Hi, event caterers keep asking us for a drinks machine that stands on a bar table and mixes in front of the guests. I want us to build one: a table-top dispenser with a linear axis that takes the glass along the row of drinks and fills it to order. We'd sell about 20 a year. It should cost us no more than €2,500 each to build, and there is no budget for moulds or other tooling.

It needs six spirits, dosed at 25 ml a shot, and four mixers drawn from bottles standing beside the machine. The spirits stay in their own bottles: 230 to 310 mm tall, up to 85 mm across, 1.4 kg full, necks 18 to 21 mm inside. The caterers' glass is 80 mm across, 125 mm tall and 0.6 kg full. Move it at 200 mm/s. Guests order on a touch screen and should be able to see the shot being measured.

The table space is 1.2 m long and 320 mm deep, with 750 mm of height including the bottles. Empty, it has to stay under 18 kg, because one person carries it in from the van. It runs indoors from a 12 V, 60 W adapter, so no mains inside. There must be a stop button that kills all motion and pumping. Drinks get spilled on it, and staff must be able to take the spirit dosing parts apart by hand for washing at the end of the night.

**Design reasoning**

**Ten drinks in 1.2 m**

Bottles of 85 mm go on a 96 mm pitch, which leaves 11 mm between them. The six outlets span 480 mm. Four mixer stations at the same pitch would add 288 mm to a machine that is already 1,050 mm long with one, so they would break the 1.2 m limit. All four mixers therefore end in thin spouts over a single station, 122 mm before the first spirit. The working run is 602 mm, or 3 s at 200 mm/s.

Whatever stands under the glass also lifts the bottles. I keep the guide shafts 43 mm above the table and the glass seat at 62 mm.

**One lift for six shots**

A valve and flow meter for each bottle would mean six of both, with wiring, and would use up much of the cost aim. A mechanical measure needs no electrics: push its trigger up and it releases a fixed chamber. One lift on the carriage can then serve all six.

The glass itself could do the pushing, but its rim would take about 40 N, and a glass 10 mm shorter would lose most of a 14 mm stroke. Instead a steel ring, 54 mm outside and 35 mm inside, rises around the outlet and the shot falls through it. Parked, its underside is at 190 mm, 3 mm above a 125 mm glass, and its top is 5 mm below the outlets. To pour it rises 22 mm, the last 14 mm against the trigger.

**Measuring 25 ml without a meter**

The clear chamber holds 24 ml. The lid and gasket space add 5 ml and the stem's parts take 4 ml. At rest spirit runs in from the bottle. As the hollow stem rises, its tip shuts the inlet after about 5.5 mm. Side ports start to clear the chamber floor at 6 mm, a small air valve opens from 7 mm, and the upper ports are wide open at 9 mm. So the stem must rise 9 mm at every station.

The return spring gives 18 N at rest and 0.72 N/mm × 14 mm more when lifted, 28 N in all. The air valve's spring adds 3 N. With seal friction I design for 40 N.

**A pour at the middle of a long shaft**

That 40 N pushes down on the carriage. Supported rails would hardly sag, but they cost more and need a flat bed under their whole length. Two plain shafts held at their ends are cheaper if they are stiff enough.

Carriage and lift weigh about 21 N and sit near the rear shaft; glass and trigger load act midway between the shafts. The rear shaft carries about 45 N and the front one 22 N, over 756 mm. Taking the ends as free to tilt, FL³/48EI for 10 mm steel gives 3.9 and 1.9 mm; the shafts' own weight adds 0.2 mm, so 3.1 mm under the ring. The mast and ring give about 0.8 mm and the rack about 0.3 mm by estimate. The stem rises 14 − 3.1 − 0.8 − 0.3 = 9.8 mm.

With 8 mm shafts the sag is 2.4 times as large, 7.4 mm. At this load the stem would rise 5.5 mm and the air valve would not open. So the shafts are 10 mm.

They run in turned acetal liners inside standard bearing blocks. Each rear liner bears 23 N / (10 × 24 mm) = 0.1 MPa, or 0.02 MPa m/s at full speed against about 0.1 for dry acetal, so they can run dry.

**Keeping the ring from jamming**

The ring's centre is 63 mm in front of two 8 mm lift rods, and the lead screw pushes 51 mm behind them. On dry liners 24 mm long the slide locks once friction passes 24 / (2 × 51) = 0.24, and at 0.11 the screw would already have to push with three times the load. That is too close for plastic on steel. Double ball bushes, 45 mm long, replace it here. Load and thrust are 114 mm apart, so the two bushes share 40 N × 114 mm = 4.6 N m: 2.3 N m each, against a rated 4.3 N m. Mast and pusher are bent from 3 mm steel for stiffness.

**Drives**

A stepper with a Tr8 × 2 screw works the lift. It needs 40 N plus 4 N for the slide, against a rated 60 N. This thrust goes into the motor's own bearings; their life under it is to be tested, and if they are rated below 44 N the screw needs a thrust bearing. The shallow thread holds the load without a brake. 20 mm/s takes 600 rpm.

For travel, a 20-tooth pulley moves a 6 mm belt 40 mm a turn, so 200 mm/s is 300 rpm. Sliding drag is about 10 N, and accelerating 2.8 kg at 1 m/s² takes 3 N, against a rated 26 N. That rating asks 26 N × 6.4 mm = 0.17 N m of a motor with 0.42 N m holding torque. The idler's plate slides 6 mm to tighten the belt.

**Holding bottles upside down**

Each measure plugs by a tang into a closed socket in a milled holder, which takes the bottle's weight and the trigger's push. A hand screw only keeps the tang in. Above it, a spring-steel strip slides in a flat tube and pulls a pad onto the bottle's bottom. It rises 140 mm, enough for bottles from about 205 to 330 mm.

**Frame and processes for twenty a year**

The base is 18 mm plywood, about 3.5 kg. A 10 mm aluminium plate of the same outline would weigh 7.7 kg, too much of an 18 kg limit. A beech portal with glued bridle joints carries rack, screen and pumps.

With no tooling budget nothing is moulded. Plates and brackets are laser-cut and bent; the rails are punched. Chambers, lids, stems and collars are turned. Box, triggers, belt anchors and spout clamps are sintered from PA12 powder, which allows ribs and hollows without a mould. Bearing blocks, motors, pumps, O-rings and the 7-inch screen are bought.

**Cables, hoses and the stop**

An energy chain behind the carriage carries the leads of the lift motor, its two sensors and the glass sensor. Four diaphragm pumps stand behind the beam, with suction hoses down the left post. The stop button cuts the motor and pump supply and leaves the logic and the box's fan alive. The carriage may run only while the lower lift sensor sees the lift parked.

**Assembly and service**

The carriage is built on the bench with mast, lift and shafts, then screwed to the base. Sensors, motor, idler, belt and chain follow. The portal, rack, measures, spouts, pumps, screen and electrical box come last. For washing, two turns of the hand screw free a measure; its collar and trigger unscrew by hand. So does the seat under the air valve, by five turns of a 9 mm grip that has 11 mm beside it for each finger. A pressed-in seat would keep the valve, its O-ring and its spring in the lid, to be rinsed there. The seat's thread takes the spring's 3 N, and an O-ring under its rim seals it.

**Check against the brief**

- Six spirits and four mixers: met.
- 25 ml: met by volume; accuracy to be tested.
- Full opening of the upper ports: 9.8 mm at the middle measures against 9 mm needed. The margin is thin and rests on estimated give, so the upper lift sensor must be set 1 mm higher in its fork; to be tested.
- Glass: met, with 3 mm over it when parked.
- 200 mm/s: force and motor speed suffice; to be tested with a full glass.
- Bottles: met. The pad takes 205 to 330 mm, the pitch 85 mm and the plug necks of 18 to 21 mm; 1.4 kg puts 14 N × 61 mm / 17 mm = 50 N on the holder's upper M3 screw, good for over 1,000 N.
- Length 1,050 mm of 1,200 over the stop button, depth 285 mm of 320: met. Height 677 mm of 750 with a slide fully raised: met.
- Mass: budgeted at 14 kg against 18 kg; to be weighed.
- Supply: motors 1.4 A, pumps 1.6 A, the rest under 0.7 A, against 5 A: met.
- Touch screen, visible shot and stop button: met, by a 7-inch panel, clear chambers with nothing in front, and a contact that carries 3.0 A of its 5 A.
- Washing by hand: met. Collar, trigger, ring nut and the air valve's seat unscrew by hand, and the parts that they hold come out.
- Spilled drinks: missed as drawn. The fan's 35 mm opening in the box's top lies bare above the boards; it needs a hood or a place in a side wall. Then to be tested.
- No tooling: met. €2,500: not costed, which must be done before release; plain shafts, one shared lift and tool-free processes serve it.

Still open: the travel guides are unsealed, so spills must be wiped off; their blocks need wipers. Travel is counted in steps from an end sensor, so a blocked carriage has to home again; nothing detects that yet, and an encoder must be added. The rear shaft sags more than the front one, which tips the carriage back by about 1° during a pour; the ring moves 3 mm of the 9 mm round the trigger's hub.

design.py (build123d, millimetres) builds the pieces and their assembly, and ends with product, the parts list, where each made piece names the folder of its shop programs. Its other words: bodies: what moves as one, the first standing still; joins: how the copies of a body hold; joints: a tree, each at 0 in the pose drawn; stops: copies that meet at the end of a range; loops: pins that close a linkage; couples: gears, screws, belts and cables; followers: pushed along until they touch; springs: their two ends; cables: drawn only; order: each copy with the way it comes from, and how far; show: about six seconds of the product at work; carries: the load of its use; yearly: how many are made in a year; spec: the ratings, loads, sizes and flows of such a product; drives: what moves each axis; tools: tool points with their payload; unit: two parts of one bought reducer or screw. Part 1 of 4:

FILE: design.py
"""Two-axis drinks dispenser. A belt carries the glass under four mixer spouts and six spirit measures
and a lead-screw lift on the carriage pushes a measure's trigger up."""

import math

from build123d import *


UP, DOWN, LEFT, RIGHT, FRONT, BACK = (0, 0, 1), (0, 0, -1), (-1, 0, 0), (1, 0, 0), (0, -1, 0), (0, 1, 0)
STANDING = (Align.CENTER, Align.CENTER, Align.MIN)
HANGING = (Align.CENTER, Align.CENTER, Align.MAX)

# Screws, by thread diameter
CLEAR = {2.9: 3.2, 3: 3.4, 3.5: 3.9, 4: 4.5, 4.2: 4.6, 4.8: 5.5, 5: 5.5, 6: 6.4}
PILOT = {2.9: 2.2, 3.5: 2.7, 4.2: 3, 4.8: 3.4, 6: 4.2}
PITCH = {3: 0.5, 4: 0.7, 5: 0.8}
PAN_HEAD = {2.9: (5.5, 2.4), 3: (5.6, 2.4), 3.5: (6.6, 2.9), 4: (8, 3.1), 4.2: (8, 3.5), 4.8: (9.1, 4), 5: (9.5, 3.7)}
CAP_HEAD = {3: (5.5, 2.5), 4: (7, 3)}  # diameter, key
HEXAGON = {3: (5.5, 2, 2.4), 4: (7, 2.8, 3.2), 5: (8, 3.5, 4.7), 8: (13, 5.3, 4)}  # across flats, head, nut
WASHER = {3: (3.2, 7, 0.5), 4: (4.3, 9, 0.8), 5: (5.3, 10, 1)}
CLINCH_HOLE, PIN_D = 5.4, 1.5  # M4 clinch nut, spring pin

# Sheet: mild steel is bent with an inside radius of its thickness
ALU, SLAB = 3, 5
THIN, STEEL, THICK, WIDE_R = 1.5, 2, 3, 4  # mast and pusher take the wide radius
LEAD_IN = 0.5  # chamfer where one piece enters another

# Wooden frame
BASE_L, BASE_D, PLY, PLY_CHAMFER = 1000, 285, 18, 1
PORTAL_L, PORTAL_T, PORTAL_FRONT, PORTAL_TOP = 920, 40, 175, 338
POST_W, BEAM_H, TENON, GLUE_GAP, PORTAL_CHAMFER = 68, 70, 17, 0.1, 1.5
POST_H = PORTAL_TOP - PLY
PORTAL_X, PORTAL_Y, PORTAL_BACK = BASE_L - PORTAL_L / 2, PORTAL_FRONT + PORTAL_T / 2, PORTAL_FRONT + PORTAL_T
POST_X = [PORTAL_X + side * (PORTAL_L - POST_W) / 2 for side in (-1, 1)]
POST_SCREWS, POST_PILOT_DEPTH, SINK_D = (-16, 16), 42, 12.6  # from below
PILOT_DEPTH, PLY_PILOT_DEPTH, RELIEF_D, RELIEF_DEPTH = 25, 16, 10, 8
DUCT_X, DUCT_Y, DUCT_W, DUCT_DEPTH, DUCT_MOUTH = (56, 968), 222, 10, 5, 20  # the right sensor's cable runs under the base
BOARD_W, BOARD_H, BOARD_FACE, BOARD_Z = 280, 190, -3, 30
BOARD_Y = BOARD_W / 2
ANGLE_W, ANGLE_FOOT, ANGLE_LEG, ANGLE_HOLES = 50, 26, 38, (-12.5, 12.5)
ANGLE_SCREW, ANGLE_BOLT = 16, 28  # from the angle's heel
ANGLE_Y = [BOARD_Y + side * (BOARD_W - ANGLE_W - 2) / 2 for side in (-1, 1)]

# Stations along the glass's path
GLASS_Y, HOME_X = 100, 236
TRAVEL_SPEED, LIFT_SPEED = 200, 20
MEASURES, MEASURE_PITCH, FIRST_MEASURE = 6, 96, 358
MEASURE_X = [FIRST_MEASURE + k * MEASURE_PITCH for k in range(MEASURES)]

# SK8 and SK10 shaft supports, which differ only in their bores, and SC8 bearing block
SHAFT_D, SHAFT_CHAMFER = 8, 0.4  # lift rods and idler axle
SK_W, SK_T, SK_H, SK_CENTRE, SK_FOOT, SK_COLUMN, SK_HOLES = 42, 14, 32.8, 20, 6, 18, (-16, 16)
SK_PINCH_Z, SK_PINCH_SEAT, SK_SLIT = 28, -4.5, 1.2
SC_W, SC_L, SC_H, SC_WING, SC_CENTRE, SC_ACROSS, SC_ALONG = 34, 30, 22, 18, 11, 24, 18
SC_THREAD_L = 8  # M4 from the seat; the rest of each hole clears M3
LINER_D, LINER_L, CIRCLIP_D, CIRCLIP_T, CIRCLIP_W = 15, 24, 15.7, 1, 1.3
BALL_BUSH_L, BALL_BUSH_PROUD = 45, 3  # LM8LUU

# NEMA 17 stepper
NEMA_SIDE, NEMA_L, NEMA_HOLES, NEMA_PILOT, NEMA_FRONT, NEMA_REAR, NEMA_CORNER = 42.3, 40, 31, 22, 8, 9, 4.5
NEMA_SOCKET = 34.6  # behind the flange
NEMA_SCREWS = [(u * NEMA_HOLES / 2, v * NEMA_HOLES / 2) for u in (-1, 1) for v in (-1, 1)]

# Travel axis
SUPPORT_X, SHAFT_GAP = (165, 921), 120
TRAVEL_SHAFT_D = 10
LINER_PRESS, LINER_PLAY = 0.04, 0.1  # on the diameter; the press takes up as much of the play
SHAFT_L = SUPPORT_X[1] - SUPPORT_X[0] + SK_T
SHAFT_Y = (GLASS_Y - SHAFT_GAP / 2, GLASS_Y + SHAFT_GAP / 2)
SHAFT_Z = PLY + SLAB + SK_CENTRE
SUPPORTS = [(x, y) for x in SUPPORT_X for y in SHAFT_Y]
SUPPORT_SCREWS = [(x, y + v) for x, y in SUPPORTS for v in SK_HOLES]
BELT_Y, BELT_W, BELT_PITCH, BELT_BACK, BELT_TOOTH = 94, 6, 2, 0.63, 0.75  # GT2
PULLEY_TEETH, PULLEY_OD, PULLEY_HUB, PULLEY_FACE = 20, 12.22, 8, 7
MOTOR_X, MOTOR_FACE, IDLER_X = 121, 114, 962
BRACKET_W, BRACKET_FOOT = 42, 54
BRACKET_HOLES = [(u, v) for u in (-13.5, 13.5) for v in (-46, -21)]  # from the motor's face
MOTOR_PLATE = [(-50, -59), (36, -59), (36, -52), (44, -52), (44, -8), (-50, -8)]
MOTOR_PLATE_SCREWS = [(-44, -53), (-44, -13.5), (38, -13.5), (38, -44)]
IDLER_PLATE_W, IDLER_PLATE_D, IDLER_TAKE_UP = 57, 98, 6
IDLER_PLATE_SCREWS = [(u, v) for u in (-19, 19) for v in (-42, 42)]
IDLER_GAP, IDLER_W, IDLER_BORE, IDLER_RACE = 10, 8.6, 5, 6.6
IDLER_SUPPORT_Y = [BELT_Y + side * (IDLER_GAP + SK_T) / 2 for side in (-1, 1)]
AXLE_L, AXLE_SHOULDER = 2 * SK_T + IDLER_GAP, SK_T + (IDLER_GAP - IDLER_W) / 2

# M8 proximity sensors, set by their two nuts; at the ends of the travel the front nut stands proud of the face and is the stop
SENSOR_D, SENSOR_L, SENSOR_SET_BACK, SENSOR_NUT = 8, 22, 0.4, HEXAGON[8][2]
SENSOR_Y, SENSOR_Z, SENSOR_HEEL, SENSOR_BRACKET_W, SENSOR_BRACKET_T = SHAFT_Y[1] + SK_HOLES[1], 50, 9.6, 13.4, 2.5
SENSOR_FOOT_Z = PLY + SLAB + SK_FOOT

# Carriage, measured from the middle of the glass seat
PLATE_W, PLATE_D, PLATE_Z = 100, 160, SHAFT_Z + SC_CENTRE
DECK_Z = PLATE_Z + ALU
TAIL_W, TAIL_END = 48, 181  # carries the energy chain
SEAT_D, SEAT_Z = 70, DECK_Z + SLAB  # the seat stands above the screw heads round it
EYE_D, PANE_T = 5.2, 1
BLOCKS = [(u * (PLATE_W - SC_L) / 2, v * SHAFT_GAP / 2) for v in (-1, 1) for u in (-1, 1)]
BLOCK_BOLTS = [(x + u * SC_ALONG / 2, y + v * SC_ACROSS / 2) for x, y in BLOCKS for u in (-1, 1) for v in (-1, 1)]
FRONT_BOLTS, MAST_BOLTS = BLOCK_BOLTS[:8], BLOCK_BOLTS[8:]
ANCHOR_X, ANCHOR_Y, ANCHOR_W, ANCHOR_T, ANCHOR_HOLES = (-42, 42), -2, 44, 14, (-16, 16)
ANCHOR_H = SC_CENTRE + PULLEY_OD / 2 + BELT_BACK  # down to the back of the belt's lower run
ANCHOR_BOLTS = [(x, ANCHOR_Y + v) for x in ANCHOR_X for v in ANCHOR_HOLES]
ANCHOR_CHEEK = 2.3
STRAP_BOLTS, STRAP_W = [(-43, 35), (-22, 35), (22, -35), (43, -35)], 12
STRAP_T = 0.8  # leaves 3.5 over the belt for the shafts' sag
TRAVEL = [x + side * (SENSOR_HEEL + SENSOR_NUT + PLATE_W / 2) - HOME_X for x, side in zip(SUPPORT_X, (1, -1))]

# Lift; heights are from the floor
MAST_FOOT, MAST_FACE, MAST_TOP = 40, 83, 255
MAST_BACK = MAST_FACE + THICK
ROD_X, ROD_Y, ROD_L, ROD_Z = (-29, 29), MAST_FACE - SK_CENTRE, 123, 114
LIFT_SUPPORTS = [(x, z) for z in (132, 229) for x in ROD_X]
LIFT_SUPPORT_SCREWS = [(x + u, z) for x, z in LIFT_SUPPORTS for u in SK_HOLES]
# The machine waits for a glass with the ring parked, 5 under the outlets and 3 over a glass of 125; the lift's stop is 1 above that glass
SLIDE_Z, LIFT, LIFT_PARKED = 195, [-27, 4], -25
PUSHER_H, PUSHER_TOP, TONGUE_W, RING_OD, RING_ID = 31, 23, 44, 54, 35
PUSHER_BACK = ROD_Y - SC_CENTRE
PUSHER_SCREWS, CARRIER_SCREWS = ([(side * (ROD_X[1] + u * SC_ACROSS / 2), v * SC_ALONG / 2) for side in (-1, 1) for v in (-1, 1)] for u in (1, -1))
LEAD_Y, LEAD_D, LEAD, LEAD_L, LIFT_MOTOR_Z = 114, 8, 2, 150, 108  # Tr8 x 2 behind the mast
LEAD_NUT_D, LEAD_NUT_T, LEAD_NUT_BARREL, LEAD_NUT_CIRCLE = 22, 3.5, 10.2, 16
LEAD_NUT_SCREWS = [(u * LEAD_NUT_CIRCLE / math.sqrt(8), v * LEAD_NUT_CIRCLE / math.sqrt(8)) for u in (-1, 1) for v in (-1, 1)]
CARRIER_W, CARRIER_ARM, CARRIER_DROP = 42, 24, 22
CARRIER_FACE, CARRIER_Z = PUSHER_BACK + SC_WING, SLIDE_Z - CARRIER_DROP
WINDOW_W, WINDOW_Z = 40, (CARRIER_Z + LIFT[0], CARRIER_Z + THICK + LIFT[1])  # its ends stop the lift
LIFT_BRACKET_BOLTS = [(-13.5, 82), (13.5, 82)]
STEADY_BOLTS, STEADY_W, STEADY_H, STEADY_NOSE = [(-20, 242), (20, 242)], 54, 20, 26
BUSH_D, BUSH_L, BUSH_FLANGE = 10, 5.5, 15
LIFT_SENSOR_X, LIFT_SENSOR_GAP, LIFT_SENSOR_SCREWS = -17.5, 0.8, [(-40, 150), (-40, 169)]
LIFT_SENSOR_H, LIFT_SENSOR_TRIM = 44, 3  # each sensor can be set 3 up or down in its fork

# Energy chain
LINK_PITCH, LINK_H, LINK_W, LINK_INSIDE, LINK_BEND = 15, 14, 22, 15, 45
CHAIN_Y, CHAIN_R, CHAIN_START, CHAIN_END = 269, 21, 105, 14  # it ends 14 past the carriage's middle
CHAIN_Z = PLY + LINK_H / 2
LINKS, LYING_LINKS = 60, 32  # the first 32 never leave the base
CHAIN_TAB, CHAIN_HOLES = 28, (-6.5, 6.5)

# Bottle rack
RAIL_L, RAIL_H, RAIL_D, RAIL_WALL, RAIL_Z = 510, 15, 8, 1, (275, 329)  # short legs clear the brake's punch
RAIL_X = (MEASURE_X[0] + MEASURE_X[-1]) / 2
RAIL_SCREW_X = [x + MEASURE_PITCH / 2 for x in MEASURE_X[:-1]]
LUG_D, LUG_H, LUG_PLAY = 5, 0.6, 0.2
TUBE_W, TUBE_D, TUBE_WALL, TUBE_Z, TUBE_L, RIVET_D = 14, 6, 1, 260, 239, 3
TUBE_Y = PORTAL_FRONT - RAIL_D - TUBE_D / 2
STRIP_W, STRIP_TOP, STRIP_R = 11.5, 535, 12
STRIP_Z, STRIP_PULL, STRIP_SLOT, STRIP_NOTCH = 340, 140, 4, 1.7  # for bottles of 205 to 330
CORE_W, CORE_T, PRONG_L, PRONG_GAP = 7, 3.9, 78, 7.4  # the strip's prongs pass the core, so 97 stay guided at full pull
STOP_PIN_X, STOP_PIN_Z = -5.1, TUBE_Z + TUBE_L - 3
HOOK_Z, HOOK_ROOM, PULL_SPRING_D, PULL_WIRE = (336, 490), 3, 3.8, 0.5  # the spring hangs between two cross pins
PULL_SPRING_Z, PULL_SPRING_L = HOOK_Z[0] + PIN_D / 2, HOOK_Z[1] - HOOK_Z[0] - PIN_D
PAD_D, PAD_H = 43, 11
HOLDER_W, HOLDER_Z, HOLDER_NOSE = 12, 291, 31
HOLDER_BACK = TUBE_Y - TUBE_D / 2 - GLASS_Y
HOLDER_CHIN, CHIN_ANGLE, HOLDER_SCREW_Z, HOLDER_TAP_DEPTH = 8, 30, (296, 308), 8
SOCKET_W, SOCKET_H, SOCKET_R, SOCKET_DEPTH, SOCKET_Z, SOCKET_PLAY = 8, 10, 2.2, 16, 305, 0.1  # a measure plugs in here by its tang
LOCK_Y, LOCK_L, LOCK_THREAD_L, LOCK_CATCH = 41, 12.5, 11, 1.4  # two turns free the tang, and the screw stays in the holder
LOCK_TIP_Z = SOCKET_Z - SOCKET_H / 2 + SOCKET_PLAY + LOCK_CATCH

# Spirit measure, 25 ml
TRIGGER_Z, TRIGGER_REACH, HUB_D, HUB_H, ARM_D = 201, 47, 17, 13, 9
TRIGGER_TURNS = (-3, 50, 88, 43, 2, 31)
SLEEVE_Z, SLEEVE_H, SLEEVE_D, SLEEVE_WALL, SLEEVE_FLOOR, SLEEVE_HOLE = TRIGGER_Z + HUB_H, 30, (18, 24.4), 1.2, 1.5, 10.2
STROKE, PORTS_OPEN, VENT_OPENS = 14, 6, 7  # the inlet is shut after 5.5, and the upper ports are wide open after 9
POUR = TRIGGER_Z + STROKE - SLIDE_Z - PUSHER_TOP  # the give of mast and shafts keeps the stem short of its stop; they may give 5
LIFT_SENSOR_Z = [CARRIER_Z + LIFT_PARKED, CARRIER_Z + THICK + POUR]
CHAMBER_Z, CHAMBER_H, CHAMBER_D, CHAMBER_BORE = 243, 49, (28, 40.8), (29.6, 36.6)
SKIRT_BORE, SKIRT_H, FLOOR_T = 25.2, SLEEVE_Z + SLEEVE_H + STROKE - CHAMBER_Z, 6
FLANGE_D, FLANGE_T, GASKET_T, GASKET_SQUEEZE = 47.5, 3, 1, 0.2
CAP_D, COLLAR_H, COLLAR_LIP, CAP_THREAD, CAP_PITCH = 55, 11.6, 2, 50, 1.5
COLLAR_BORE, COLLAR_RELIEF, COLLAR_CHAMFER = CHAMBER_D[1] + 0.4, CAP_THREAD + 0.4, 1
KNURL_W, KNURL_TEETH, KNURL_DEPTH = 2.5, 108, 0.3
COLLAR_Z = CHAMBER_Z + CHAMBER_H - FLANGE_T - COLLAR_LIP
LID_Z, LID_T, RECESS_D, RECESS_H = CHAMBER_Z + CHAMBER_H + GASKET_T - GASKET_SQUEEZE, 6.2, 37, 4
HOOP_Z, HOOP_H, AIR_ROOM_D, AIR_ROOM_H, VENT_R, VENT_D = LID_Z + LID_T, 13, 45, 1.2, 20.5, 2.5
VENTS = [(VENT_R * math.sin(turn), -VENT_R * math.cos(turn)) for turn in map(math.radians, (0, 120, 240))]
NECK_THREAD, NECK_THREAD_L, RING_NUT_D, RING_NUT_H, RING_NUT_R = 28, 13, 36, 4, 2
SPIGOT_D, SPIGOT_H = 32, 8  # the ring nut reaches down into the hoop
NECK_TOP = LID_T + HOOP_H + RING_NUT_H
HOOP_BORE, HOOP_BLEND, HOOP_TAIL = SPIGOT_D + 0.2, 8, HOLDER_NOSE + SOCKET_DEPTH - 0.5
TANG_W, TANG_H, TANG_Z, TANG_CHAMFER = SOCKET_W - SOCKET_PLAY, SOCKET_H - SOCKET_PLAY, SOCKET_Z + SOCKET_PLAY / 2 - HOOP_Z, 1
NOZZLE_D, NOZZLE_H, NOZZLE_BORE = 12, 37, 8.8  # the bore lets air rise past the falling spirit
ROOT_D, ROOT_H, ROOT_TAPER, ROOT_R = 15, 10, 8, 1.5  # the nozzle's foot bears a knock on the bottle
TIP_H, TIP_W, TIP_BORE, TIP_SLOT_W, TIP_SLOT_H = 10, 7.6, 6, 4, 7.5
BORE_POINT = NECK_TOP + NOZZLE_H - 4
INLET_D, INLET_H, INLET_GAP = 9, 14, 3
STEM_D, STEM_BORE, STEM_END, STEM_COLLAR, STEM_STEP, STEM_DISC, STEM_TIP = 11.9, 6, 10, 15, 18, 22, 8.8
OUTLET_D, OUTLET_L, STEM_PITCH, STEM_THREAD = 8.5, 3, 1, (1, HUB_H - 0.3)  # the outlet stands clear of the trigger, which screws off
GUIDE_D, GUIDE_L, GUIDE_BOSS, PORT_D, PORT_SINK = 12, 16, 17.2, 3, 3.6
CORD, GLAND, GROOVE_W, SEAL_DEPTH = 1.5, 1.35, 2, 2.2  # O-rings are squeezed from CORD to GLAND
SEAT_WASHER_D, SEAT_WASHER_T, SEAT_NECK_D, SEAT_NECK_W = 20, 1.5, 11, 1.6
STEM_SEAT = CHAMBER_Z + SKIRT_H + FLOOR_T - TRIGGER_Z
GUIDE_Z, STEM_SHOULDER, DISC_TOP = TRIGGER_Z + STEM_SEAT - GUIDE_L, STEM_SEAT + SEAT_WASHER_T - GASKET_SQUEEZE, STEM_SEAT + 10
STEM_L = LID_Z + RECESS_H - INLET_GAP - TRIGGER_Z
PORT_TOP, TIP_SEAL = STEM_SEAT - PORTS_OPEN, STEM_L - SEAL_DEPTH
STEM_BORE_POINT = PORT_TOP - 0.5
PORTS = [(way, PORT_TOP - row * PORT_D) for row, ways in ((0.5, (FRONT, BACK)), (1.5, (LEFT, RIGHT))) for way in ways]  # always above the O-ring
RETURN_D, RETURN_WIRE, RETURN_L = 14.8, 1.2, GUIDE_Z - SLEEVE_Z - SLEEVE_FLOOR
# The air valve stands in the lid's neck, and the stem's disc pushes it open; heights are from the lid's underside
AIR_VALVE_R, AIR_VALVE_D, AIR_VALVE_TOP, AIR_WAY_D, AIR_WAY_Z, DRILL_POINT = 9.5, 5, 20.7, 2, 7.8, 0.3
VENT_SEAT_L, VENT_SEAT_BORE, VENT_SEAT_FLANGE, VENT_RIM = 2.5, 2.6, 9, 0.8
VENT_GRIP, VENT_THREAD, VENT_PITCH, VENT_TAP_L = 4, 6, 0.5, 3.3  # the seat unscrews by hand, to wash the valve
VENT_RING_BORE, VENT_RING_CORD, VENT_RING_GLAND, VENT_GROOVE = 6, 1, 0.85, (5.5, 8.1)  # O-ring under the seat's rim
VENT_PIN_D, VENT_HEAD_D, VENT_SPIGOT_D, VENT_LIFT, VENT_WIRE = 1.6, 4.4, 3, STROKE - VENT_OPENS + 0.3, 0.35
VENT_BEAD_D, VENT_BEAD_LAND, VENT_BEAD_CONE = 2.2, 0.3, 0.8  # a bead under the O-ring takes it along when the valve lifts
VENT_HEAD_Z = RECESS_H + VENT_SEAT_L + GLAND
VENT_SPRING_Z = VENT_HEAD_Z + VENT_RIM

# Mixer spouts and pumps
SPOUT_D, SPOUT_WALL, SPOUT_R, SPOUT_PITCH, SPOUT_KNEE, SPOUT_TIP_Z = 6, 1, 14, 36.5, 157, 200
SPOUT_X = [HOME_X + (k - 1.5) * SPOUT_PITCH for k in range(4)]
SPOUT_TIPS = [(-6, -5.5), (-3.3, 2), (3.3, 2), (6, -5.5)]  # from the middle of the glass
CLAMP_W, CLAMP_D, CLAMP_H, CLAMP_GAP, CLAMP_HOLES, CLAMP_RECESS = 36, 30, 11, 0.8, (-10, 10), 6
CLAMP_Y, SPOUT_Z = PORTAL_Y - 1, PORTAL_TOP + CLAMP_H
ELBOW_Y, ELBOW_D, ELBOW_LEG, ELBOW_SEAT = 246, 12.5, 19, 5  # push-in elbow for 6 mm tube
PUMP_D, PUMP_H, PUMP_MOTOR_D, PUMP_MOTOR_L, PUMP_PORT, PUMP_NIPPLE = 27, 30, 24.4, 32, 6, 10
PUMP_Y, PUMP_Z, PUMP_FLANGE, PUMP_SCREWS = ELBOW_Y + PUMP_PORT, 264, 2, [(-12.5, -12.5), (12.5, 12.5)]
SHELF_W, SHELF_D, SHELF_H, SHELF_SCREWS = 150, 58, 50, [(k * SPOUT_PITCH, 302) for k in (-1, 0, 1)]
HOSE_Z = PUMP_Z + PUMP_H + 1
COMB_Z, COMB_T, COMB_HOLES, COMB_SCREWS = 230, 12, (-12, -4, 4, 12), (-21, 21)

# Screen; places on it are from its lower left corner
SCREEN_W, SCREEN_H, SCREEN_LEAN, SCREEN_X, FACE_T = 210, 147, 35, 90.5, 2
PICTURE_W, PICTURE_H, PANEL_W, PANEL_H, PANEL_T = 151, 86, 165, 100, 5  # 7 inch touch panel
PANEL_ROOM, FOAM_W, FOAM_T, FOAM_SQUEEZE = 1.2, 5, 2, 0.6
ARM_X, ARM_W, ARM_DROP, ARM_RISE, ARM_R = 116, 48, 61, 33, 3
ARM_SCREWS = [(u, v) for u in (-13, 13) for v in (-18, -43)]
SCREEN_SCREWS = [(10, 10), (40, 10), (10, 66)]
COVER_DEPTH, COVER_WALL, COVER_EAR, COVER_OUTLET = 14, 2, 3.6, (-62, -6)
COVER_SCREWS = [(u, v) for u in (-45, 45) for v in (-58, 58)]

# Electrical box; u runs to the rear, v up and w out of the end board
BOX_L, BOX_H, BOX_D, BOX_LID, BOX_R, BOX_WALL, BOX_Z = 192, 132, 57, 18, 8, 2.5, 124
LID_SCREWS, LID_SEAT = [(u, v) for u in (-89, 89) for v in (-59, 59)], 12
BOX_SCREWS = [(u, v) for u in (-74, 74) for v in (-44, 44)]
GROMMET_HOLE, GROMMET_STEPS, GROMMET_RISE, GROMMET_W = 32, (44, 34, 27, 20, 13), 2, 24
FRONT_GROMMETS, TOP_GROMMETS = (-26.5, 26.5), (-52, 2)
FLOOR_GROMMETS, REAR_GROMMET, OUTLET_W = (-46, 0, 46), 33, 34
TIE_D, TIE_STRAP, TIE_T, TIE_W, TIE_INSET = 9, 3.6, 1.2, 38, 11  # a tie grips the cables inside each grommet
FAN_U, FAN_SIDE, FAN_T, FAN_HOLES, FAN_OPENING = 54, 40, 10, 32, 35
FAN_SCREWS = [(u * FAN_HOLES / 2, v * FAN_HOLES / 2) for u in (-1, 1) for v in (-1, 1)]
JACK_V = -38  # in the rear wall
STOP_AT, STOP_WAY_D, STOP_PLATE_D = (-70, 0), 24, 60  # the stop button stands free on the end board's outer face, near the front
STOP_WAY, STOP_SCREWS, STOP_PILOT_DEPTH = (STOP_AT[0], BOX_Z + STOP_AT[1] - BOARD_Z), [(0, -24), (0, 24)], 14
LID_LIFT = 4  # the lid lifts this far beside the post, and then slides up on its slack leads
PCB, BOARD_HOLE, BOSS_H, SPACER_H = 1.6, 3.2, 9, 3
CONTROLLER_W, CONTROLLER_H, CONTROLLER_AT = 120, 84, (-2, 8)
CONTROLLER_HOLES = [(-55.5, -24), (-55.5, 37.5), (22.5, -37.5), (22.5, 37.5)]  # a driver reaches all four past the post
CONTROLLER_RESTS = [(55.5, -24), (55.5, 37.5)]
PUMP_BOARD_W, PUMP_BOARD_H, PUMP_BOARD_AT = 76, 55, (36, 31)
PUMP_BOARD_HOLES = [(u, v) for u in (-33.5, 33.5) for v in (-23, 23)]
# Sockets: poles, pitch and place on the board
XH, VH, PLUG_H = 2.5, 3.96, 10
CONTROLLER_SOCKETS = {
    "supply": (2, VH, 28, -20), "stop": (2, VH, 28, 4), "travel motor": (4, XH, -46, -35), "lift motor": (4, XH, 46, -35),
    "left sensor": (3, XH, -32, -35), "right sensor": (3, XH, -11, -35), "lower sensor": (3, XH, 32, -35),
    "upper sensor": (3, XH, 13, -35), "glass sensor": (3, XH, 1, -35), "screen": (4, XH, 42, 26), "fan": (2, XH, 14, 35),
    "pump link": (6, XH, -22, 35)}
PUMP_SOCKETS = {"link": (6, XH, -18, -20), **{f"pump {k + 1}": (2, XH, -21 + 14 * k, 18) for k in range(4)}}
NANO_AT, DRIVER_AT = (-28, 18), [(-36, -13), (-2, -13)]


# Sketches and places that several pieces share

def at(x, y, z, way=UP, x_dir=None):
    """A place whose z axis points along way."""
    return Plane((x, y, z), x_dir or (BACK if way[0] else RIGHT), way).location


def outline(points, plane=Plane.XY):
    return plane * Face(Wire.make_polygon(points))


def half_section(*points):
    """The (radius, height) outline of a round piece."""
    return outline(points, Plane.XZ)


def angle_section(foot, leg, t, r):
    """A bent angle with its heel at the origin, the foot along x and the leg along y."""
    with BuildSketch() as section:
        with Locations((r + t, r + t)):
            Circle(r + t)
            Circle(r, mode=Mode.SUBTRACT)
        Rectangle(r + t, r + t, align=Align.MIN, mode=Mode.INTERSECT)
        if foot > r + t:
            with Locations((r + t, 0)):
                Rectangle(foot - r - t, t, align=Align.MIN)
        if leg > r + t:
            with Locations((0, r + t)):
                Rectangle(t, leg - r - t, align=Align.MIN)
    return section.sketch


def heel(origin, foot, leg):
    """The plane of an angle's section, from the ways in which its foot and leg point."""
    return Plane(origin, foot, Vector(foot).cross(Vector(leg)))


def upright(y):
    """The plane across y that shows x and z; it looks to the front."""
    return Plane.XZ.offset(-y)


def pulley_teeth():
    with BuildSketch() as teeth:
        Circle(PULLEY_OD / 2)
        with PolarLocations(PULLEY_OD / 2, PULLEY_TEETH):
            SlotOverall(2 * BELT_TOOTH, 1.2, mode=Mode.SUBTRACT)
    return teeth.sketch


def motor_section():
    with BuildSketch() as section:
        Rectangle(NEMA_SIDE, NEMA_SIDE)
        chamfer(section.vertices(), NEMA_CORNER)
    return section.sketch


def spout_slope(k):
    """From a spout's knee to its tip."""
    u, v = SPOUT_TIPS[k]
    return Vector(HOME_X + u - SPOUT_X[k], GLASS_Y + v - SPOUT_KNEE, SPOUT_TIP_Z - SPOUT_Z)


def chain_pins(travel):
    """The (x, z) of each pin of the energy chain: along the base, round the bend and back to the carriage."""
    def track(s, bend):
        turn = min(max(s - bend, 0) / CHAIN_R, math.pi)
        back = max(s - bend - math.pi * CHAIN_R, 0)
        return min(s, bend) + CHAIN_R * math.sin(turn) - back, CHAIN_Z + CHAIN_R * (1 - math.cos(turn))

    end = HOME_X + CHAIN_END + travel
    bend = (CHAIN_START + end + LINKS * LINK_PITCH - math.pi * CHAIN_R) / 2
    for _ in range(6):
        s, pins = CHAIN_START, [(CHAIN_START, CHAIN_Z)]
        for _ in range(LINKS):
            while abs(short := LINK_PITCH - math.dist(track(s, bend), pins[-1])) > 1e-7:
                s += short
            pins.append(track(s, bend))
        bend += (end - pins[-1][0]) / 2
    return pins


def chain_headings(travel):
    pins = chain_pins(travel)
    return [math.degrees(math.atan2(abs(b[1] - a[1]), b[0] - a[0])) for a, b in zip(pins, pins[1:])]


def chain_bends(travel):
    """The angle between each link and the one before it."""
    headings = chain_headings(travel)
    return [b - a for a, b in zip([0] + headings, headings)]


LEAN = math.radians(SCREEN_LEAN)
ARM_SLOPE = Plane((0, ARM_R - (ARM_R + THICK) * math.cos(LEAN), (ARM_R + THICK) * math.sin(LEAN)), RIGHT, (0, -math.cos(LEAN), math.sin(LEAN)))
SCREEN_CORNER = Pos(SCREEN_X - ARM_X, ARM_RISE)
ON_ARM = Pos(ARM_X, PORTAL_FRONT, PORTAL_TOP)
ON_CORNER = ON_ARM * ARM_SLOPE.location * SCREEN_CORNER
ON_SCREEN = ON_CORNER * Pos(SCREEN_W / 2, SCREEN_H / 2)  # middle of the screen carrier's back
ON_CARRIAGE = Pos(HOME_X, GLASS_Y)
ON_BOX = at(BOARD_FACE, BOARD_Y, BOX_Z, RIGHT)
ON_CONTROLLER = ON_BOX * Pos(*CONTROLLER_AT, BOX_WALL + BOSS_H)
ON_PUMP_BOARD = ON_BOX * at(*PUMP_BOARD_AT, BOX_D + BOX_LID - BOX_WALL - SPACER_H, DOWN)
SHUT_GROMMETS = [at(-BOX_L / 2, v, GROMMET_W, LEFT) for v in FRONT_GROMMETS] + [at(u, BOX_H / 2, GROMMET_W, BACK) for u in TOP_GROMMETS]
OPEN_GROMMETS = [at(u, -BOX_H / 2, OUTLET_W, FRONT) for u in FLOOR_GROMMETS] + [at(BOX_L / 2, REAR_GROMMET, OUTLET_W, RIGHT)]
TIES = [at(u, TIE_INSET - BOX_H / 2, TIE_W, FRONT, UP) for u in FLOOR_GROMMETS] + [at(BOX_L / 2 - TIE_INSET, REAR_GROMMET, TIE_W, RIGHT, UP)]
FAN_SEAT = at(FAN_U, BOX_H / 2 - BOX_WALL, GROMMET_W, FRONT)
STOP_SEAT, JACK_SEAT = at(*STOP_AT, -PLY - STEEL, DOWN), at(BOX_L / 2, JACK_V, OUTLET_W, RIGHT)

BASE_PILOTS = {
    4.8: SUPPORT_SCREWS,
    4.2: [(BOARD_FACE + ANGLE_SCREW, y + v) for y in ANGLE_Y for v in ANGLE_HOLES]
    + [(MOTOR_X + u, MOTOR_FACE + v) for u, v in MOTOR_PLATE_SCREWS] + [(IDLER_X + u, GLASS_Y + v) for u, v in IDLER_PLATE_SCREWS],
    2.9: [(CHAIN_START - CHAIN_TAB, CHAIN_Y + v) for v in CHAIN_HOLES]}
BASE_SCREWS = [(x + u, PORTAL_Y) for x in POST_X for u in POST_SCREWS]
IDLER_SUPPORT_SCREWS = [(IDLER_X + u, y) for y in IDLER_SUPPORT_Y for u in SK_HOLES]
BASE_RELIEFS = [(MOTOR_X + u, MOTOR_FACE + v) for u, v in BRACKET_HOLES] + IDLER_SUPPORT_SCREWS


# Wooden frame

def make_base():
    with BuildPart() as base:
        Box(BASE_L, BASE_D, PLY, align=Align.MIN)
        chamfer(base.edges().group_by(Axis.Z)[-1], PLY_CHAMFER)
        for d, places in BASE_PILOTS.items():
            with Locations((0, 0, PLY)), Locations(places):
                Hole(PILOT[d] / 2, PLY_PILOT_DEPTH)
        with Locations((0, 0, PLY)), Locations(BASE_RELIEFS):  # room for nuts and screw tips under the two plates
            Hole(RELIEF_D / 2, RELIEF_DEPTH)
        with Locations([at(x, y, 0, DOWN) for x, y in BASE_SCREWS]):
            CounterSinkHole(CLEAR[6] / 2, SINK_D / 2, PLY, 90)
        with BuildSketch():
            SlotCenterPoint((sum(DUCT_X) / 2, DUCT_Y), (DUCT_X[1], DUCT_Y), DUCT_W)
        extrude(amount=DUCT_DEPTH, mode=Mode.SUBTRACT)
        with BuildSketch():
            with Locations((DUCT_X[0] + DUCT_MOUTH / 2, DUCT_Y), (DUCT_X[1] - DUCT_MOUTH / 2, DUCT_Y)):
                SlotCenterToCenter(DUCT_MOUTH, DUCT_W)
        extrude(amount=PLY, mode=Mode.SUBTRACT)
    return base.part


def make_right_post():
    with BuildPart() as post:
        Box(POST_W, PORTAL_T, POST_H, align=STANDING)
        chamfer(post.edges().group_by(Axis.Z)[-1], PORTAL_CHAMFER)
        with Locations((0, 0, POST_H)):  # bridle for the beam's tenon
            Box(POST_W, TENON + GLUE_GAP, BEAM_H, align=HANGING, mode=Mode.SUBTRACT)
        with Locations([at(u, 0, 0, DOWN) for u in POST_SCREWS]):
            Hole(PILOT[6] / 2, POST_PILOT_DEPTH)
    return post.part


def make_left_post():
    with BuildPart() as post:
        add(make_right_post())
        with Locations([at(ARM_X + u - POST_X[0], -PORTAL_T / 2, POST_H + v, FRONT) for u, v in ARM_SCREWS]):
            Hole(PILOT[4.2] / 2, PORTAL_T / 2)
        with Locations([at(u, PORTAL_T / 2, COMB_Z - PLY, BACK) for u in COMB_SCREWS]):
            Hole(PILOT[4.2] / 2, PILOT_DEPTH)
    return post.part


def beam_pilots():
    """Blind pilot holes for the rails, the spout clamps and the pump shelf."""
    return ([at(x - PORTAL_X, -PORTAL_T / 2, z - PORTAL_TOP, FRONT) for z in RAIL_Z for x in RAIL_SCREW_X]
            + [at(x + u - PORTAL_X, CLAMP_Y - PORTAL_Y, 0) for x in SPOUT_X for u in CLAMP_HOLES]
            + [at(HOME_X + u - PORTAL_X, PORTAL_T / 2, z - PORTAL_TOP, BACK) for u, z in SHELF_SCREWS])


def make_beam():
    with BuildPart() as beam:
        Box(PORTAL_L - 2 * POST_W, PORTAL_T, BEAM_H, align=HANGING)
        chamfer(beam.edges().filter_by(Axis.X).group_by(Axis.Z)[-1], PORTAL_CHAMFER)
        Box(PORTAL_L, TENON, BEAM_H, align=HANGING)
        ends = beam.edges().filter_by(Axis.Y).group_by(Axis.Z)[-1].sort_by(Axis.X)
        chamfer([ends[0], ends[-1]], PORTAL_CHAMFER)
        with Locations(beam_pilots()):
            Hole(PILOT[4.2] / 2, PILOT_DEPTH)
        with Locations([at(ARM_X + u - PORTAL_X, 0, v, FRONT) for u, v in ARM_SCREWS]):
            Hole(PILOT[4.2] / 2)
    return beam.part


def end_board_holes():
    """Bolt holes and the box's pilot holes by diameter and depth, from the middle of the board's lower edge."""
    return {(CLEAR[5], PLY + 0.5): [(y + v - BOARD_Y, PLY + ANGLE_BOLT - BOARD_Z) for y in ANGLE_Y for v in ANGLE_HOLES],
            (PILOT[4.2], PLY_PILOT_DEPTH): [(u, BOX_Z + v - BOARD_Z) for u, v in BOX_SCREWS]}


def stop_pilots():
    return [(STOP_WAY[0] + u, STOP_WAY[1] + v, 0) for u, v in STOP_SCREWS]


def make_end_board():
    with BuildPart() as board:
        Box(BOARD_W, BOARD_H, PLY, align=(Align.CENTER, Align.MIN, Align.MIN))
        chamfer(board.edges().group_by(Axis.Z)[-1], PLY_CHAMFER)
        for (d, depth), places in end_board_holes().items():
            with Locations((0, 0, PLY)), Locations(places):
                Hole(d / 2, depth)
        with Locations(STOP_WAY):
            Hole(STOP_WAY_D / 2)
        with Locations([at(*place, DOWN) for place in stop_pilots()]):
            Hole(PILOT[2.9] / 2, STOP_PILOT_DEPTH)
    return board.part


def make_stop_plate():  # the yellow ground of the stop button
    with BuildPart() as plate:
        Cylinder(STOP_PLATE_D / 2, STEEL, align=STANDING)
        Hole(16.2 / 2)
        with Locations(STOP_SCREWS):
            Hole(CLEAR[2.9] / 2)
    return plate.part


def make_board_angle():
    with BuildPart() as angle:
        extrude(Plane.XZ * angle_section(ANGLE_FOOT, ANGLE_LEG, STEEL, STEEL), ANGLE_W / 2, both=True)
        with Locations([(ANGLE_SCREW, v) for v in ANGLE_HOLES]):
            Hole(CLEAR[4.2] / 2)
        with Locations([at(0, v, ANGLE_BOLT, LEFT) for v in ANGLE_HOLES]):
            Hole(CLEAR[5] / 2)
    return angle.part


# Travel axis

def make_shaft(d=TRAVEL_SHAFT_D, length=SHAFT_L):
    with BuildPart() as shaft:
        Cylinder(d / 2, length, align=STANDING)  # h6, as ground
        chamfer(shaft.edges().filter_by(GeomType.CIRCLE), SHAFT_CHAMFER)
    return shaft.part


def make_support_pad():
    with BuildPart() as pad:
        with BuildSketch():
            RectangleRounded(SK_T, SK_W + 2, 1)
        extrude(amount=SLAB)
        with Locations([(0, v) for v in SK_HOLES]):
            Hole(CLEAR[4.8] / 2)
    return pad.part


def make_motor_plate():
    with BuildPart() as plate:
        with BuildSketch() as flat:
            Polygon(*MOTOR_PLATE, align=None)
            fillet(flat.vertices(), 2)
        extrude(amount=THICK)
        with Locations(MOTOR_PLATE_SCREWS):
            Hole(CLEAR[4.2] / 2)
        with Locations(BRACKET_HOLES):
            Hole(CLEAR[4] / 2)
    return plate.part


def make_motor_bracket():
    axis = SHAFT_Z - PLY - THICK
    with BuildPart() as bracket:
        extrude(heel((0, 0, 0), FRONT, UP) * angle_section(BRACKET_FOOT, axis + BRACKET_W / 2, STEEL, STEEL), BRACKET_W / 2, both=True)
        fillet(bracket.edges().filter_by(Axis.Y).group_by(Axis.Z)[-1] + bracket.edges().filter_by(Axis.Z).group_by(Axis.Y)[0], 5)
        with Locations(BRACKET_HOLES):
            Hole(CLEAR[4] / 2)
        with Locations(at(0, 0, axis, FRONT)):  # NEMA 17 face
            Hole(NEMA_PILOT / 2 + 0.25)
            with Locations(NEMA_SCREWS):
                Hole(CLEAR[3] / 2)
    return bracket.part


def make_idler_plate():
    with BuildPart() as plate:
        with BuildSketch():
            RectangleRounded(IDLER_PLATE_W, IDLER_PLATE_D, 2)
            with Locations(IDLER_PLATE_SCREWS):  # the plate slides to tighten the belt
                SlotCenterToCenter(IDLER_TAKE_UP, 5, mode=Mode.SUBTRACT)
        extrude(amount=SLAB)
        with Locations([(x - IDLER_X, y - GLASS_Y) for x, y in IDLER_SUPPORT_SCREWS]):
            Hole(5 / 2)
    return plate.part


def axle_profile():
    big, race, small = SHAFT_D / 2, IDLER_RACE / 2, IDLER_BORE / 2 - 0.01
    return [(big - 0.5, 0), (big, 0.5), (big, SK_T - 0.3), (big - 0.3, SK_T), (race, SK_T), (race, AXLE_SHOULDER),
            (small, AXLE_SHOULDER), (small, AXLE_L - 0.4), (small - 0.4, AXLE_L)]


def make_idler_axle():
    with BuildPart() as axle:
        revolve(half_section((0, 0), *axle_profile(), (0, AXLE_L)))
    return axle.part


def make_idler_sleeve():
    with BuildPart() as sleeve:
        revolve(half_section((0, 0), *axle_profile()[:6], (0, AXLE_SHOULDER)))
        Hole(IDLER_BORE / 2)
    return sleeve.part


def make_sensor_bracket():
    axis, t = SENSOR_Z - SENSOR_FOOT_Z, SENSOR_BRACKET_T
    with BuildPart() as bracket:
        extrude(heel((SENSOR_HEEL, 0, 0), LEFT, UP) * angle_section(SENSOR_HEEL + SK_T / 2, axis + 7, t, t), SENSOR_BRACKET_W / 2, both=True)
        Hole(CLEAR[4.8] / 2)
        with BuildSketch(Plane.YZ):  # fork for the sensor
            with Locations((0, axis + 5)):
                SlotCenterToCenter(10, SENSOR_D + 0.3, rotation=90)
        extrude(amount=SENSOR_HEEL, mode=Mode.SUBTRACT)
    return bracket.part


# Carriage

def chain_taps():
    return [(CHAIN_END - CHAIN_TAB, CHAIN_Y - GLASS_Y + v) for v in CHAIN_HOLES]


def make_carriage_plate():
    with BuildPart() as plate:
        with BuildSketch() as flat:
            Rectangle(PLATE_W, PLATE_D)
            Rectangle(TAIL_W, TAIL_END, align=(Align.CENTER, Align.MIN))
            fillet(flat.vertices(), 2)
        extrude(amount=ALU)
        Hole(EYE_D / 2 + 0.2)
        with Locations(BLOCK_BOLTS + STRAP_BOLTS):
            Hole(CLEAR[4] / 2)
        with Locations(ANCHOR_BOLTS):
            Hole(CLEAR[5] / 2)
        with Locations(chain_taps()):
            Hole(3 / 2)
    return plate.part


def make_liner():  # runs dry on a travel shaft, and fills the 15 x 24 seat of an SC8 block
    with BuildPart() as liner:
        Cylinder((LINER_D + LINER_PRESS) / 2, LINER_L)
        Hole((TRAVEL_SHAFT_D + LINER_PLAY) / 2)
        chamfer(liner.edges().filter_by(GeomType.CIRCLE), LEAD_IN)
    return liner.part


def make_glass_seat():
    with BuildPart() as seat:
        Cylinder(SEAT_D / 2, SLAB, align=STANDING)
        Hole(EYE_D / 2)
    return seat.part


def make_sensor_strap():  # holds the glass sensor up against the seat's pane
    with BuildPart() as strap:
        with BuildSketch():
            for a, b in zip(STRAP_BOLTS, STRAP_BOLTS[1:]):
                SlotCenterPoint((Vector(a) + Vector(b)) / 2, b, STRAP_W)
        extrude(amount=STRAP_T)
        Hole(3.5 / 2)  # for the sensor's cable
        with Locations(STRAP_BOLTS):
            Hole(CLEAR[4] / 2)
    return strap.part


def make_belt_anchor():
    belt = BELT_Y - GLASS_Y - ANCHOR_Y
    with BuildPart() as anchor:
        with BuildSketch():
            RectangleRounded(ANCHOR_T, ANCHOR_W + 2 * ANCHOR_CHEEK, 1)
        extrude(amount=ANCHOR_H)
        extrude(anchor.faces().sort_by(Axis.Z)[0], SLAB)  # two cheeks locate the clamp
        Box(ANCHOR_T, ANCHOR_W + 0.6, SLAB, align=HANGING, mode=Mode.SUBTRACT)
        chamfer(anchor.edges().filter_by(Axis.X).group_by(Axis.Z)[0].sort_by(Axis.Y)[1:3], LEAD_IN)
        with Locations((0, belt, ANCHOR_H)):  # way for the upper run
            Box(ANCHOR_T, BELT_W + 4, 8, align=HANGING, mode=Mode.SUBTRACT)
        with Locations((0, belt, 0)):  # bed for the lower run
            Box(ANCHOR_T, BELT_W + 1, BELT_BACK + BELT_TOOTH, align=STANDING, mode=Mode.SUBTRACT)
        with Locations((0, belt, BELT_BACK + BELT_TOOTH)):  # ribs that lie between the belt's teeth
            with GridLocations(BELT_PITCH, 0, ANCHOR_T // BELT_PITCH, 1):
                Box(0.8, BELT_W + 1, 0.6, align=HANGING)
        with Locations([(0, v) for v in ANCHOR_HOLES]):
            Hole(CLEAR[5] / 2)
    return anchor.part


def make_belt_clamp():
    with BuildPart() as clamp:
        with BuildSketch():
            RectangleRounded(ANCHOR_T, ANCHOR_W, 2)
        extrude(amount=SLAB)
        with Locations([(0, v) for v in ANCHOR_HOLES]):
            Hole(5 / 2)
    return clamp.part


# Lift

def make_mast():  # of steel, like the pusher: the two give 0.8 under a trigger's 40 N
    with BuildPart() as mast:
        extrude(heel((0, MAST_BACK, 0), FRONT, UP) * angle_section(MAST_BACK - MAST_FOOT, MAST_TOP - DECK_Z, THICK, WIDE_R), PLATE_W / 2, both=True)
        fillet(mast.edges().filter_by(Axis.Y).group_by(Axis.Z)[-1], 2)
        with Locations(MAST_BOLTS):
            Hole(CLEAR[4] / 2)
        with BuildSketch(Plane((0, MAST_BACK, -DECK_Z), RIGHT, FRONT)):
            with Locations((0, sum(WINDOW_Z) / 2)):
                RectangleRounded(WINDOW_W, WINDOW_Z[1] - WINDOW_Z[0], 2)
            for d, places in ((CLEAR[5], LIFT_SUPPORT_SCREWS + STEADY_BOLTS), (CLEAR[4], LIFT_BRACKET_BOLTS), (3, LIFT_SENSOR_SCREWS)):
                with Locations(places):
                    Circle(d / 2)
        extrude(amount=THICK, mode=Mode.SUBTRACT)
    return mast.part

def make_lift_rod():
    return make_shaft(SHAFT_D, ROD_L)


def make_pusher():
    root = PUSHER_BACK - THICK - WIDE_R
    with BuildPart() as pusher:
        extrude(heel((0, PUSHER_BACK, PUSHER_TOP), FRONT, DOWN) * angle_section(0, PUSHER_TOP, THICK, WIDE_R), TONGUE_W / 2, both=True)
        with BuildSketch(upright(PUSHER_BACK)):
            RectangleRounded(PLATE_W, PUSHER_H, 2)
        extrude(amount=THICK)
        with BuildSketch(Plane.XY.offset(PUSHER_TOP)):
            Rectangle(TONGUE_W, root, align=(Align.CENTER, Align.MIN))
            Circle(RING_OD / 2)
            Circle(RING_ID / 2, mode=Mode.SUBTRACT)
        extrude(amount=-THICK)
        for d, places in ((4, PUSHER_SCREWS), (3, CARRIER_SCREWS)):  # the inner four are M3 and pass through the blocks
            with Locations([at(x, PUSHER_BACK, z, BACK) for x, z in places]):
                Hole(CLEAR[d] / 2)
    return pusher.part


def make_nut_carrier():
    with BuildPart() as carrier:
        reach = LEAD_Y - CARRIER_FACE + CARRIER_ARM / 2
        extrude(heel((0, CARRIER_FACE, 0), BACK, UP) * angle_section(reach, CARRIER_DROP, THICK, THICK), CARRIER_ARM / 2, both=True)
        fillet(carrier.edges().filter_by(Axis.Z).group_by(Axis.Y)[-1], 4)
        with BuildSketch(upright(CARRIER_FACE + THICK)):
            with Locations((0, CARRIER_DROP)):
                RectangleRounded(CARRIER_W, SC_L, 2)
        extrude(amount=THICK)
        with Locations([at(x, CARRIER_FACE, CARRIER_DROP + z, FRONT) for x, z in CARRIER_SCREWS]):
            Hole(3 / 2)
        with Locations((0, LEAD_Y)):  # Tr8 flange nut
            Hole(LEAD_NUT_BARREL / 2 + 0.2)
            with Locations(LEAD_NUT_SCREWS):
                Hole(3 / 2)
    return carrier.part


def make_lift_motor_bracket():
    axis = LEAD_Y - MAST_BACK
    with BuildPart() as bracket:
        extrude(heel((0, 0, THICK), BACK, DOWN) * angle_section(axis + BRACKET_W / 2, 38, THICK, THICK), BRACKET_W / 2, both=True)
        fillet(bracket.edges().filter_by(Axis.Y).group_by(Axis.Z)[0] + bracket.edges().filter_by(Axis.Z).group_by(Axis.Y)[-1], 4)
        with Locations((0, axis)):  # NEMA 17 face
            Hole(NEMA_PILOT / 2 + 0.25)
            with Locations(NEMA_SCREWS):
                Hole(CLEAR[3] / 2)
        with Locations([at(x, 0, z - LIFT_MOTOR_Z, FRONT) for x, z in LIFT_BRACKET_BOLTS]):
            Hole(CLINCH_HOLE / 2)
    return bracket.part


def make_steady_bracket():
    axis = LEAD_Y - MAST_BACK
    with BuildPart() as bracket:
        extrude(heel((0, 0, 0), BACK, DOWN) * angle_section(axis, STEADY_H, STEEL, STEEL), STEADY_NOSE / 2, both=True)
        with BuildSketch(upright(STEEL)):
            with Locations((0, -STEADY_H)):
                RectangleRounded(STEADY_W, STEADY_H - 3 * STEEL, 2, align=(Align.CENTER, Align.MIN))
        extrude(amount=STEEL)
        with Locations((0, axis)):
            Cylinder(STEADY_NOSE / 2, STEEL, align=HANGING)
            Hole(BUSH_D / 2)  # H7, for the flanged bush
        with Locations([at(x, 0, z - MAST_TOP, FRONT) for x, z in STEADY_BOLTS]):
            Hole(CLEAR[5] / 2)
    return bracket.part


def make_lift_sensor_bracket():
    axis, middle = LEAD_Y - MAST_BACK, sum(LIFT_SENSOR_Z) / 2
    with BuildPart() as bracket:
        extrude(heel((0, 0, 0), LEFT, BACK) * angle_section(30, axis + 10, THIN, THIN), LIFT_SENSOR_H / 2, both=True)
        with Locations([at(x - LIFT_SENSOR_X, 0, z - middle, FRONT) for x, z in LIFT_SENSOR_SCREWS]):
            Hole(CLEAR[3] / 2)
        with BuildSketch(Plane.YZ):
            for side, z in zip((-1, 1), LIFT_SENSOR_Z):
                SlotCenterPoint((axis, side * LIFT_SENSOR_H / 2), (axis, z - middle - side * LIFT_SENSOR_TRIM), SENSOR_D + 0.3)
        extrude(amount=-THIN, mode=Mode.SUBTRACT)
    return bracket.part


# Bottle rack

def rail_holes():
    return {CLEAR[4.2]: [x - RAIL_X for x in RAIL_SCREW_X], RIVET_D + 0.1: [x - RAIL_X for x in MEASURE_X]}


def rail_lugs():
    return [x - RAIL_X + side * ((TUBE_W + LUG_D) / 2 + LUG_PLAY) for x in MEASURE_X for side in (-1, 1)]


def make_rail():
    with BuildPart() as rail:
        extrude(heel((0, RAIL_H / 2, 0), FRONT, UP) * angle_section(RAIL_H / 2, RAIL_D, RAIL_WALL, RAIL_WALL), RAIL_L / 2, both=True)
        mirror(about=Plane.XZ)
        for d, places in rail_holes().items():
            with Locations([(x, 0) for x in places]):
                Hole(d / 2)
        with Locations([(x, 0) for x in rail_lugs()]):  # round half-sheared lugs locate each upright
            Cylinder(LUG_D / 2, LUG_H, align=HANGING)
            with Locations((0, 0, RAIL_WALL)):
                Cylinder(LUG_D / 2, LUG_H, align=HANGING, mode=Mode.SUBTRACT)
    return rail.part


def upright_holes():
    return {RIVET_D + 0.1: [z - TUBE_Z for z in RAIL_Z], CLEAR[3]: [z - TUBE_Z for z in HOLDER_SCREW_Z]}


def make_upright():
    with BuildPart() as tube:
        with BuildSketch():
            Rectangle(TUBE_W, TUBE_D)
            Rectangle(TUBE_W - 2 * TUBE_WALL, TUBE_D - 2 * TUBE_WALL, mode=Mode.SUBTRACT)
        extrude(amount=TUBE_L)
        for d, heights in upright_holes().items():
            with Locations([at(0, 0, z, FRONT) for z in heights]):
                Hole(d / 2)
        with Locations(at(STOP_PIN_X, 0, STOP_PIN_Z - TUBE_Z, FRONT)):
            Hole(PIN_D / 2)
    return tube.part


def make_core_blank(thickness):
    length = STRIP_Z - TUBE_Z
    with BuildPart() as blank:
        with BuildSketch():
            Rectangle(CORE_W, length, align=(Align.CENTER, Align.MIN))
            with Locations((0, length)):
                SlotOverall(2 * (STRIP_Z - HOOK_Z[0] + HOOK_ROOM), STRIP_SLOT, rotation=90, mode=Mode.SUBTRACT)
        extrude(amount=thickness)
        chamfer(blank.edges().filter_by(Axis.Z).group_by(Axis.Y)[0], 2 * LEAD_IN)
    return blank.part


def make_tube_core():  # fills the upright where rivets and screws clamp it, and holds the spring's lower pin
    with BuildPart() as core:
        add(make_core_blank(CORE_T))
        for d, heights in upright_holes().items():
            with Locations([(0, z) for z in heights]):
                Hole(d / 2)
        with Locations(at(0, HOOK_Z[0] - TUBE_Z, CORE_T / 2, RIGHT)):
            Hole(PIN_D / 2)
    return core.part


def make_bottle_slide():
    top, hook, reach = STRIP_TOP - STRIP_Z, HOOK_Z[1] - STRIP_Z, TUBE_Y - GLASS_Y
    with BuildPart() as slide:
        extrude(heel((0, THICK / 2, top), FRONT, DOWN) * angle_section(reach + 9, top + PRONG_L, THICK, STRIP_R), STRIP_W / 2, both=True)
        chamfer(slide.edges().filter_by(Axis.Y).group_by(Axis.Z)[0], LEAD_IN)
        with BuildSketch(Plane.XZ):
            Rectangle(PRONG_GAP, PRONG_L, align=(Align.CENTER, Align.MAX))
            with Locations((-STRIP_W / 2, STOP_PIN_Z - PIN_D / 2 - STRIP_PULL - STRIP_Z)):  # the stop pin runs in this notch
                Rectangle(2 * STRIP_NOTCH, STRIP_PULL + 2 * PIN_D, align=(Align.CENTER, Align.MIN))
            SlotOverall(2 * (hook + HOOK_ROOM), STRIP_SLOT, rotation=90)  # room for the spring
        extrude(amount=THICK, both=True, mode=Mode.SUBTRACT)
        with Locations(at(0, 0, hook, RIGHT)):
            Hole(PIN_D / 2)
        with Locations((0, -reach, top)):
            Hole(CLEAR[2.9] / 2)
    return slide.part


def make_bottle_pad():
    rim = PAD_D / 2
    with BuildPart() as pad:
        with BuildSketch(Plane.XZ) as section:
            Polygon((0, 2), (rim - 5, 2), (rim - 3, 0), (rim, 0), (rim, PAD_H - 2.5), (7, PAD_H - 1), (7, PAD_H), (0, PAD_H), align=None)
            fillet(section.vertices().group_by(Axis.X)[-1].sort_by(Axis.Y)[-1], 7)
            fillet(section.vertices().group_by(Axis.X)[-1].sort_by(Axis.Y)[0], 1.5)
        revolve()
        with Locations((0, 0, PAD_H)):
            Hole(PILOT[2.9] / 2)
    return pad.part


def holder_profile():
    top = HOOP_Z + HOOP_H - HOLDER_Z
    return [(HOLDER_BACK, 0), (HOLDER_BACK, top), (HOLDER_NOSE, top), (HOLDER_NOSE, HOLDER_CHIN),
            (HOLDER_NOSE + HOLDER_CHIN * math.tan(math.radians(CHIN_ANGLE)), 0)]


def make_holder():
    with BuildPart() as holder:
        extrude(outline(holder_profile(), Plane.YZ), HOLDER_W / 2, both=True)
        with BuildSketch(upright(HOLDER_NOSE)):  # the socket bears the bottle and the pour; the lock screw only keeps the tang in
            with Locations((0, SOCKET_Z - HOLDER_Z)):
                RectangleRounded(SOCKET_W, SOCKET_H, SOCKET_R)
        extrude(amount=-SOCKET_DEPTH, mode=Mode.SUBTRACT)
        chamfer(holder.faces().sort_by(Axis.Y)[0].inner_wires()[0].edges(), LEAD_IN)
        with Locations(at(0, LOCK_Y, 0, DOWN)):
            Hole(4 / 2, SOCKET_Z - HOLDER_Z)
        with Locations([at(0, HOLDER_BACK, z - HOLDER_Z, BACK) for z in HOLDER_SCREW_Z]):
            Hole(3 / 2, HOLDER_TAP_DEPTH)
            Hole(2.5 / 2, HOLDER_TAP_DEPTH + 1)
    return holder.part


def hoop_outline():
    with BuildSketch() as plan:
        Circle(CAP_D / 2)
        Rectangle(HOLDER_W, HOOP_TAIL, align=(Align.CENTER, Align.MIN))
        fillet(plan.vertices().filter_by_position(Axis.Y, 1, CAP_D / 2), HOOP_BLEND)
    return plan.sketch


def make_measure_hoop():
    with BuildPart() as hoop:
        extrude(hoop_outline(), HOOP_H)
        with Locations((0, HOLDER_NOSE)):
            Box(CAP_D, CAP_D, HOOP_H, align=(Align.CENTER, Align.MIN, Align.MIN), mode=Mode.SUBTRACT)
        with BuildSketch(upright(HOOP_TAIL)):  # tang
            with Locations((0, TANG_Z)):
                RectangleRounded(TANG_W, TANG_H, SOCKET_R)
        extrude(amount=HOOP_TAIL - HOLDER_NOSE)
        chamfer(hoop.faces().sort_by(Axis.Y)[-1].edges(), TANG_CHAMFER)
        Hole(HOOP_BORE / 2)
        Cylinder(AIR_ROOM_D / 2, AIR_ROOM_H, align=STANDING, mode=Mode.SUBTRACT)  # leads air from the vents to the lid's valve
        with Locations(VENTS):
            Hole(VENT_D / 2)
        with Locations(at(0, LOCK_Y, 0, DOWN)):  # takes the lock screw's tip
            Hole(CLEAR[4] / 2, LOCK_TIP_Z - HOOP_Z)
    return hoop.part


def lock_screw_profile():
    return [(4.1, -12), (4.5, -11.6), (4.5, -9), (2.25, -9), (2.25, -4), (3.5, -4), (3.5, 0), (2, 0), (2, LOCK_L - 0.5), (1.5, LOCK_L)]


def make_lock_screw():
    with BuildPart() as screw:
        profile = lock_screw_profile()
        revolve(half_section((0, profile[0][1]), *profile, (0, LOCK_L)))
    return screw.part


# Spirit measure

def chamber_outside():
    return [(CHAMBER_D[0] / 2, 0), (CHAMBER_D[1] / 2, CHAMBER_H - FLANGE_T), (FLANGE_D / 2, CHAMBER_H - FLANGE_T), (FLANGE_D / 2, CHAMBER_H)]


def make_chamber():
    floor = SKIRT_H + FLOOR_T
    with BuildPart() as chamber:
        revolve(half_section((0, SKIRT_H), (SKIRT_BORE / 2, SKIRT_H), (SKIRT_BORE / 2, 0), *chamber_outside(),
                             (CHAMBER_BORE[1] / 2, CHAMBER_H), (CHAMBER_BORE[0] / 2, floor), (0, floor)))
        with Locations((0, 0, floor)):
            Cylinder(GUIDE_BOSS / 2, GUIDE_L, align=HANGING)
        Hole(GUIDE_D / 2)
        with Locations((0, 0, floor - GUIDE_L + SEAL_DEPTH)):  # groove for the O-ring that keeps the spring dry
            Cylinder(STEM_D / 2 + GLAND, GROOVE_W, mode=Mode.SUBTRACT)
    return chamber.part


def make_collar():
    with BuildPart() as collar:
        Cylinder(CAP_D / 2, COLLAR_H, align=STANDING)
        chamfer(collar.edges().filter_by(GeomType.CIRCLE), COLLAR_CHAMFER)
        with BuildSketch(Plane.XY, Plane.XY.offset(COLLAR_H - KNURL_W)):  # knurled rims: the collar unscrews by hand, to wash the measure
            with PolarLocations(CAP_D / 2 - KNURL_DEPTH, KNURL_TEETH, 180 / KNURL_TEETH):
                Polygon((0, 0), (0.5, -0.6), (0.5, 0.6), align=None)
        extrude(amount=KNURL_W, mode=Mode.SUBTRACT)
        Hole(COLLAR_BORE / 2)
        with Locations((0, 0, COLLAR_LIP)):
            Cylinder(CAP_THREAD / 2, COLLAR_H, align=STANDING, mode=Mode.SUBTRACT)
            Cylinder(COLLAR_RELIEF / 2, FLANGE_T, align=STANDING, mode=Mode.SUBTRACT)  # thread relief
    return collar.part
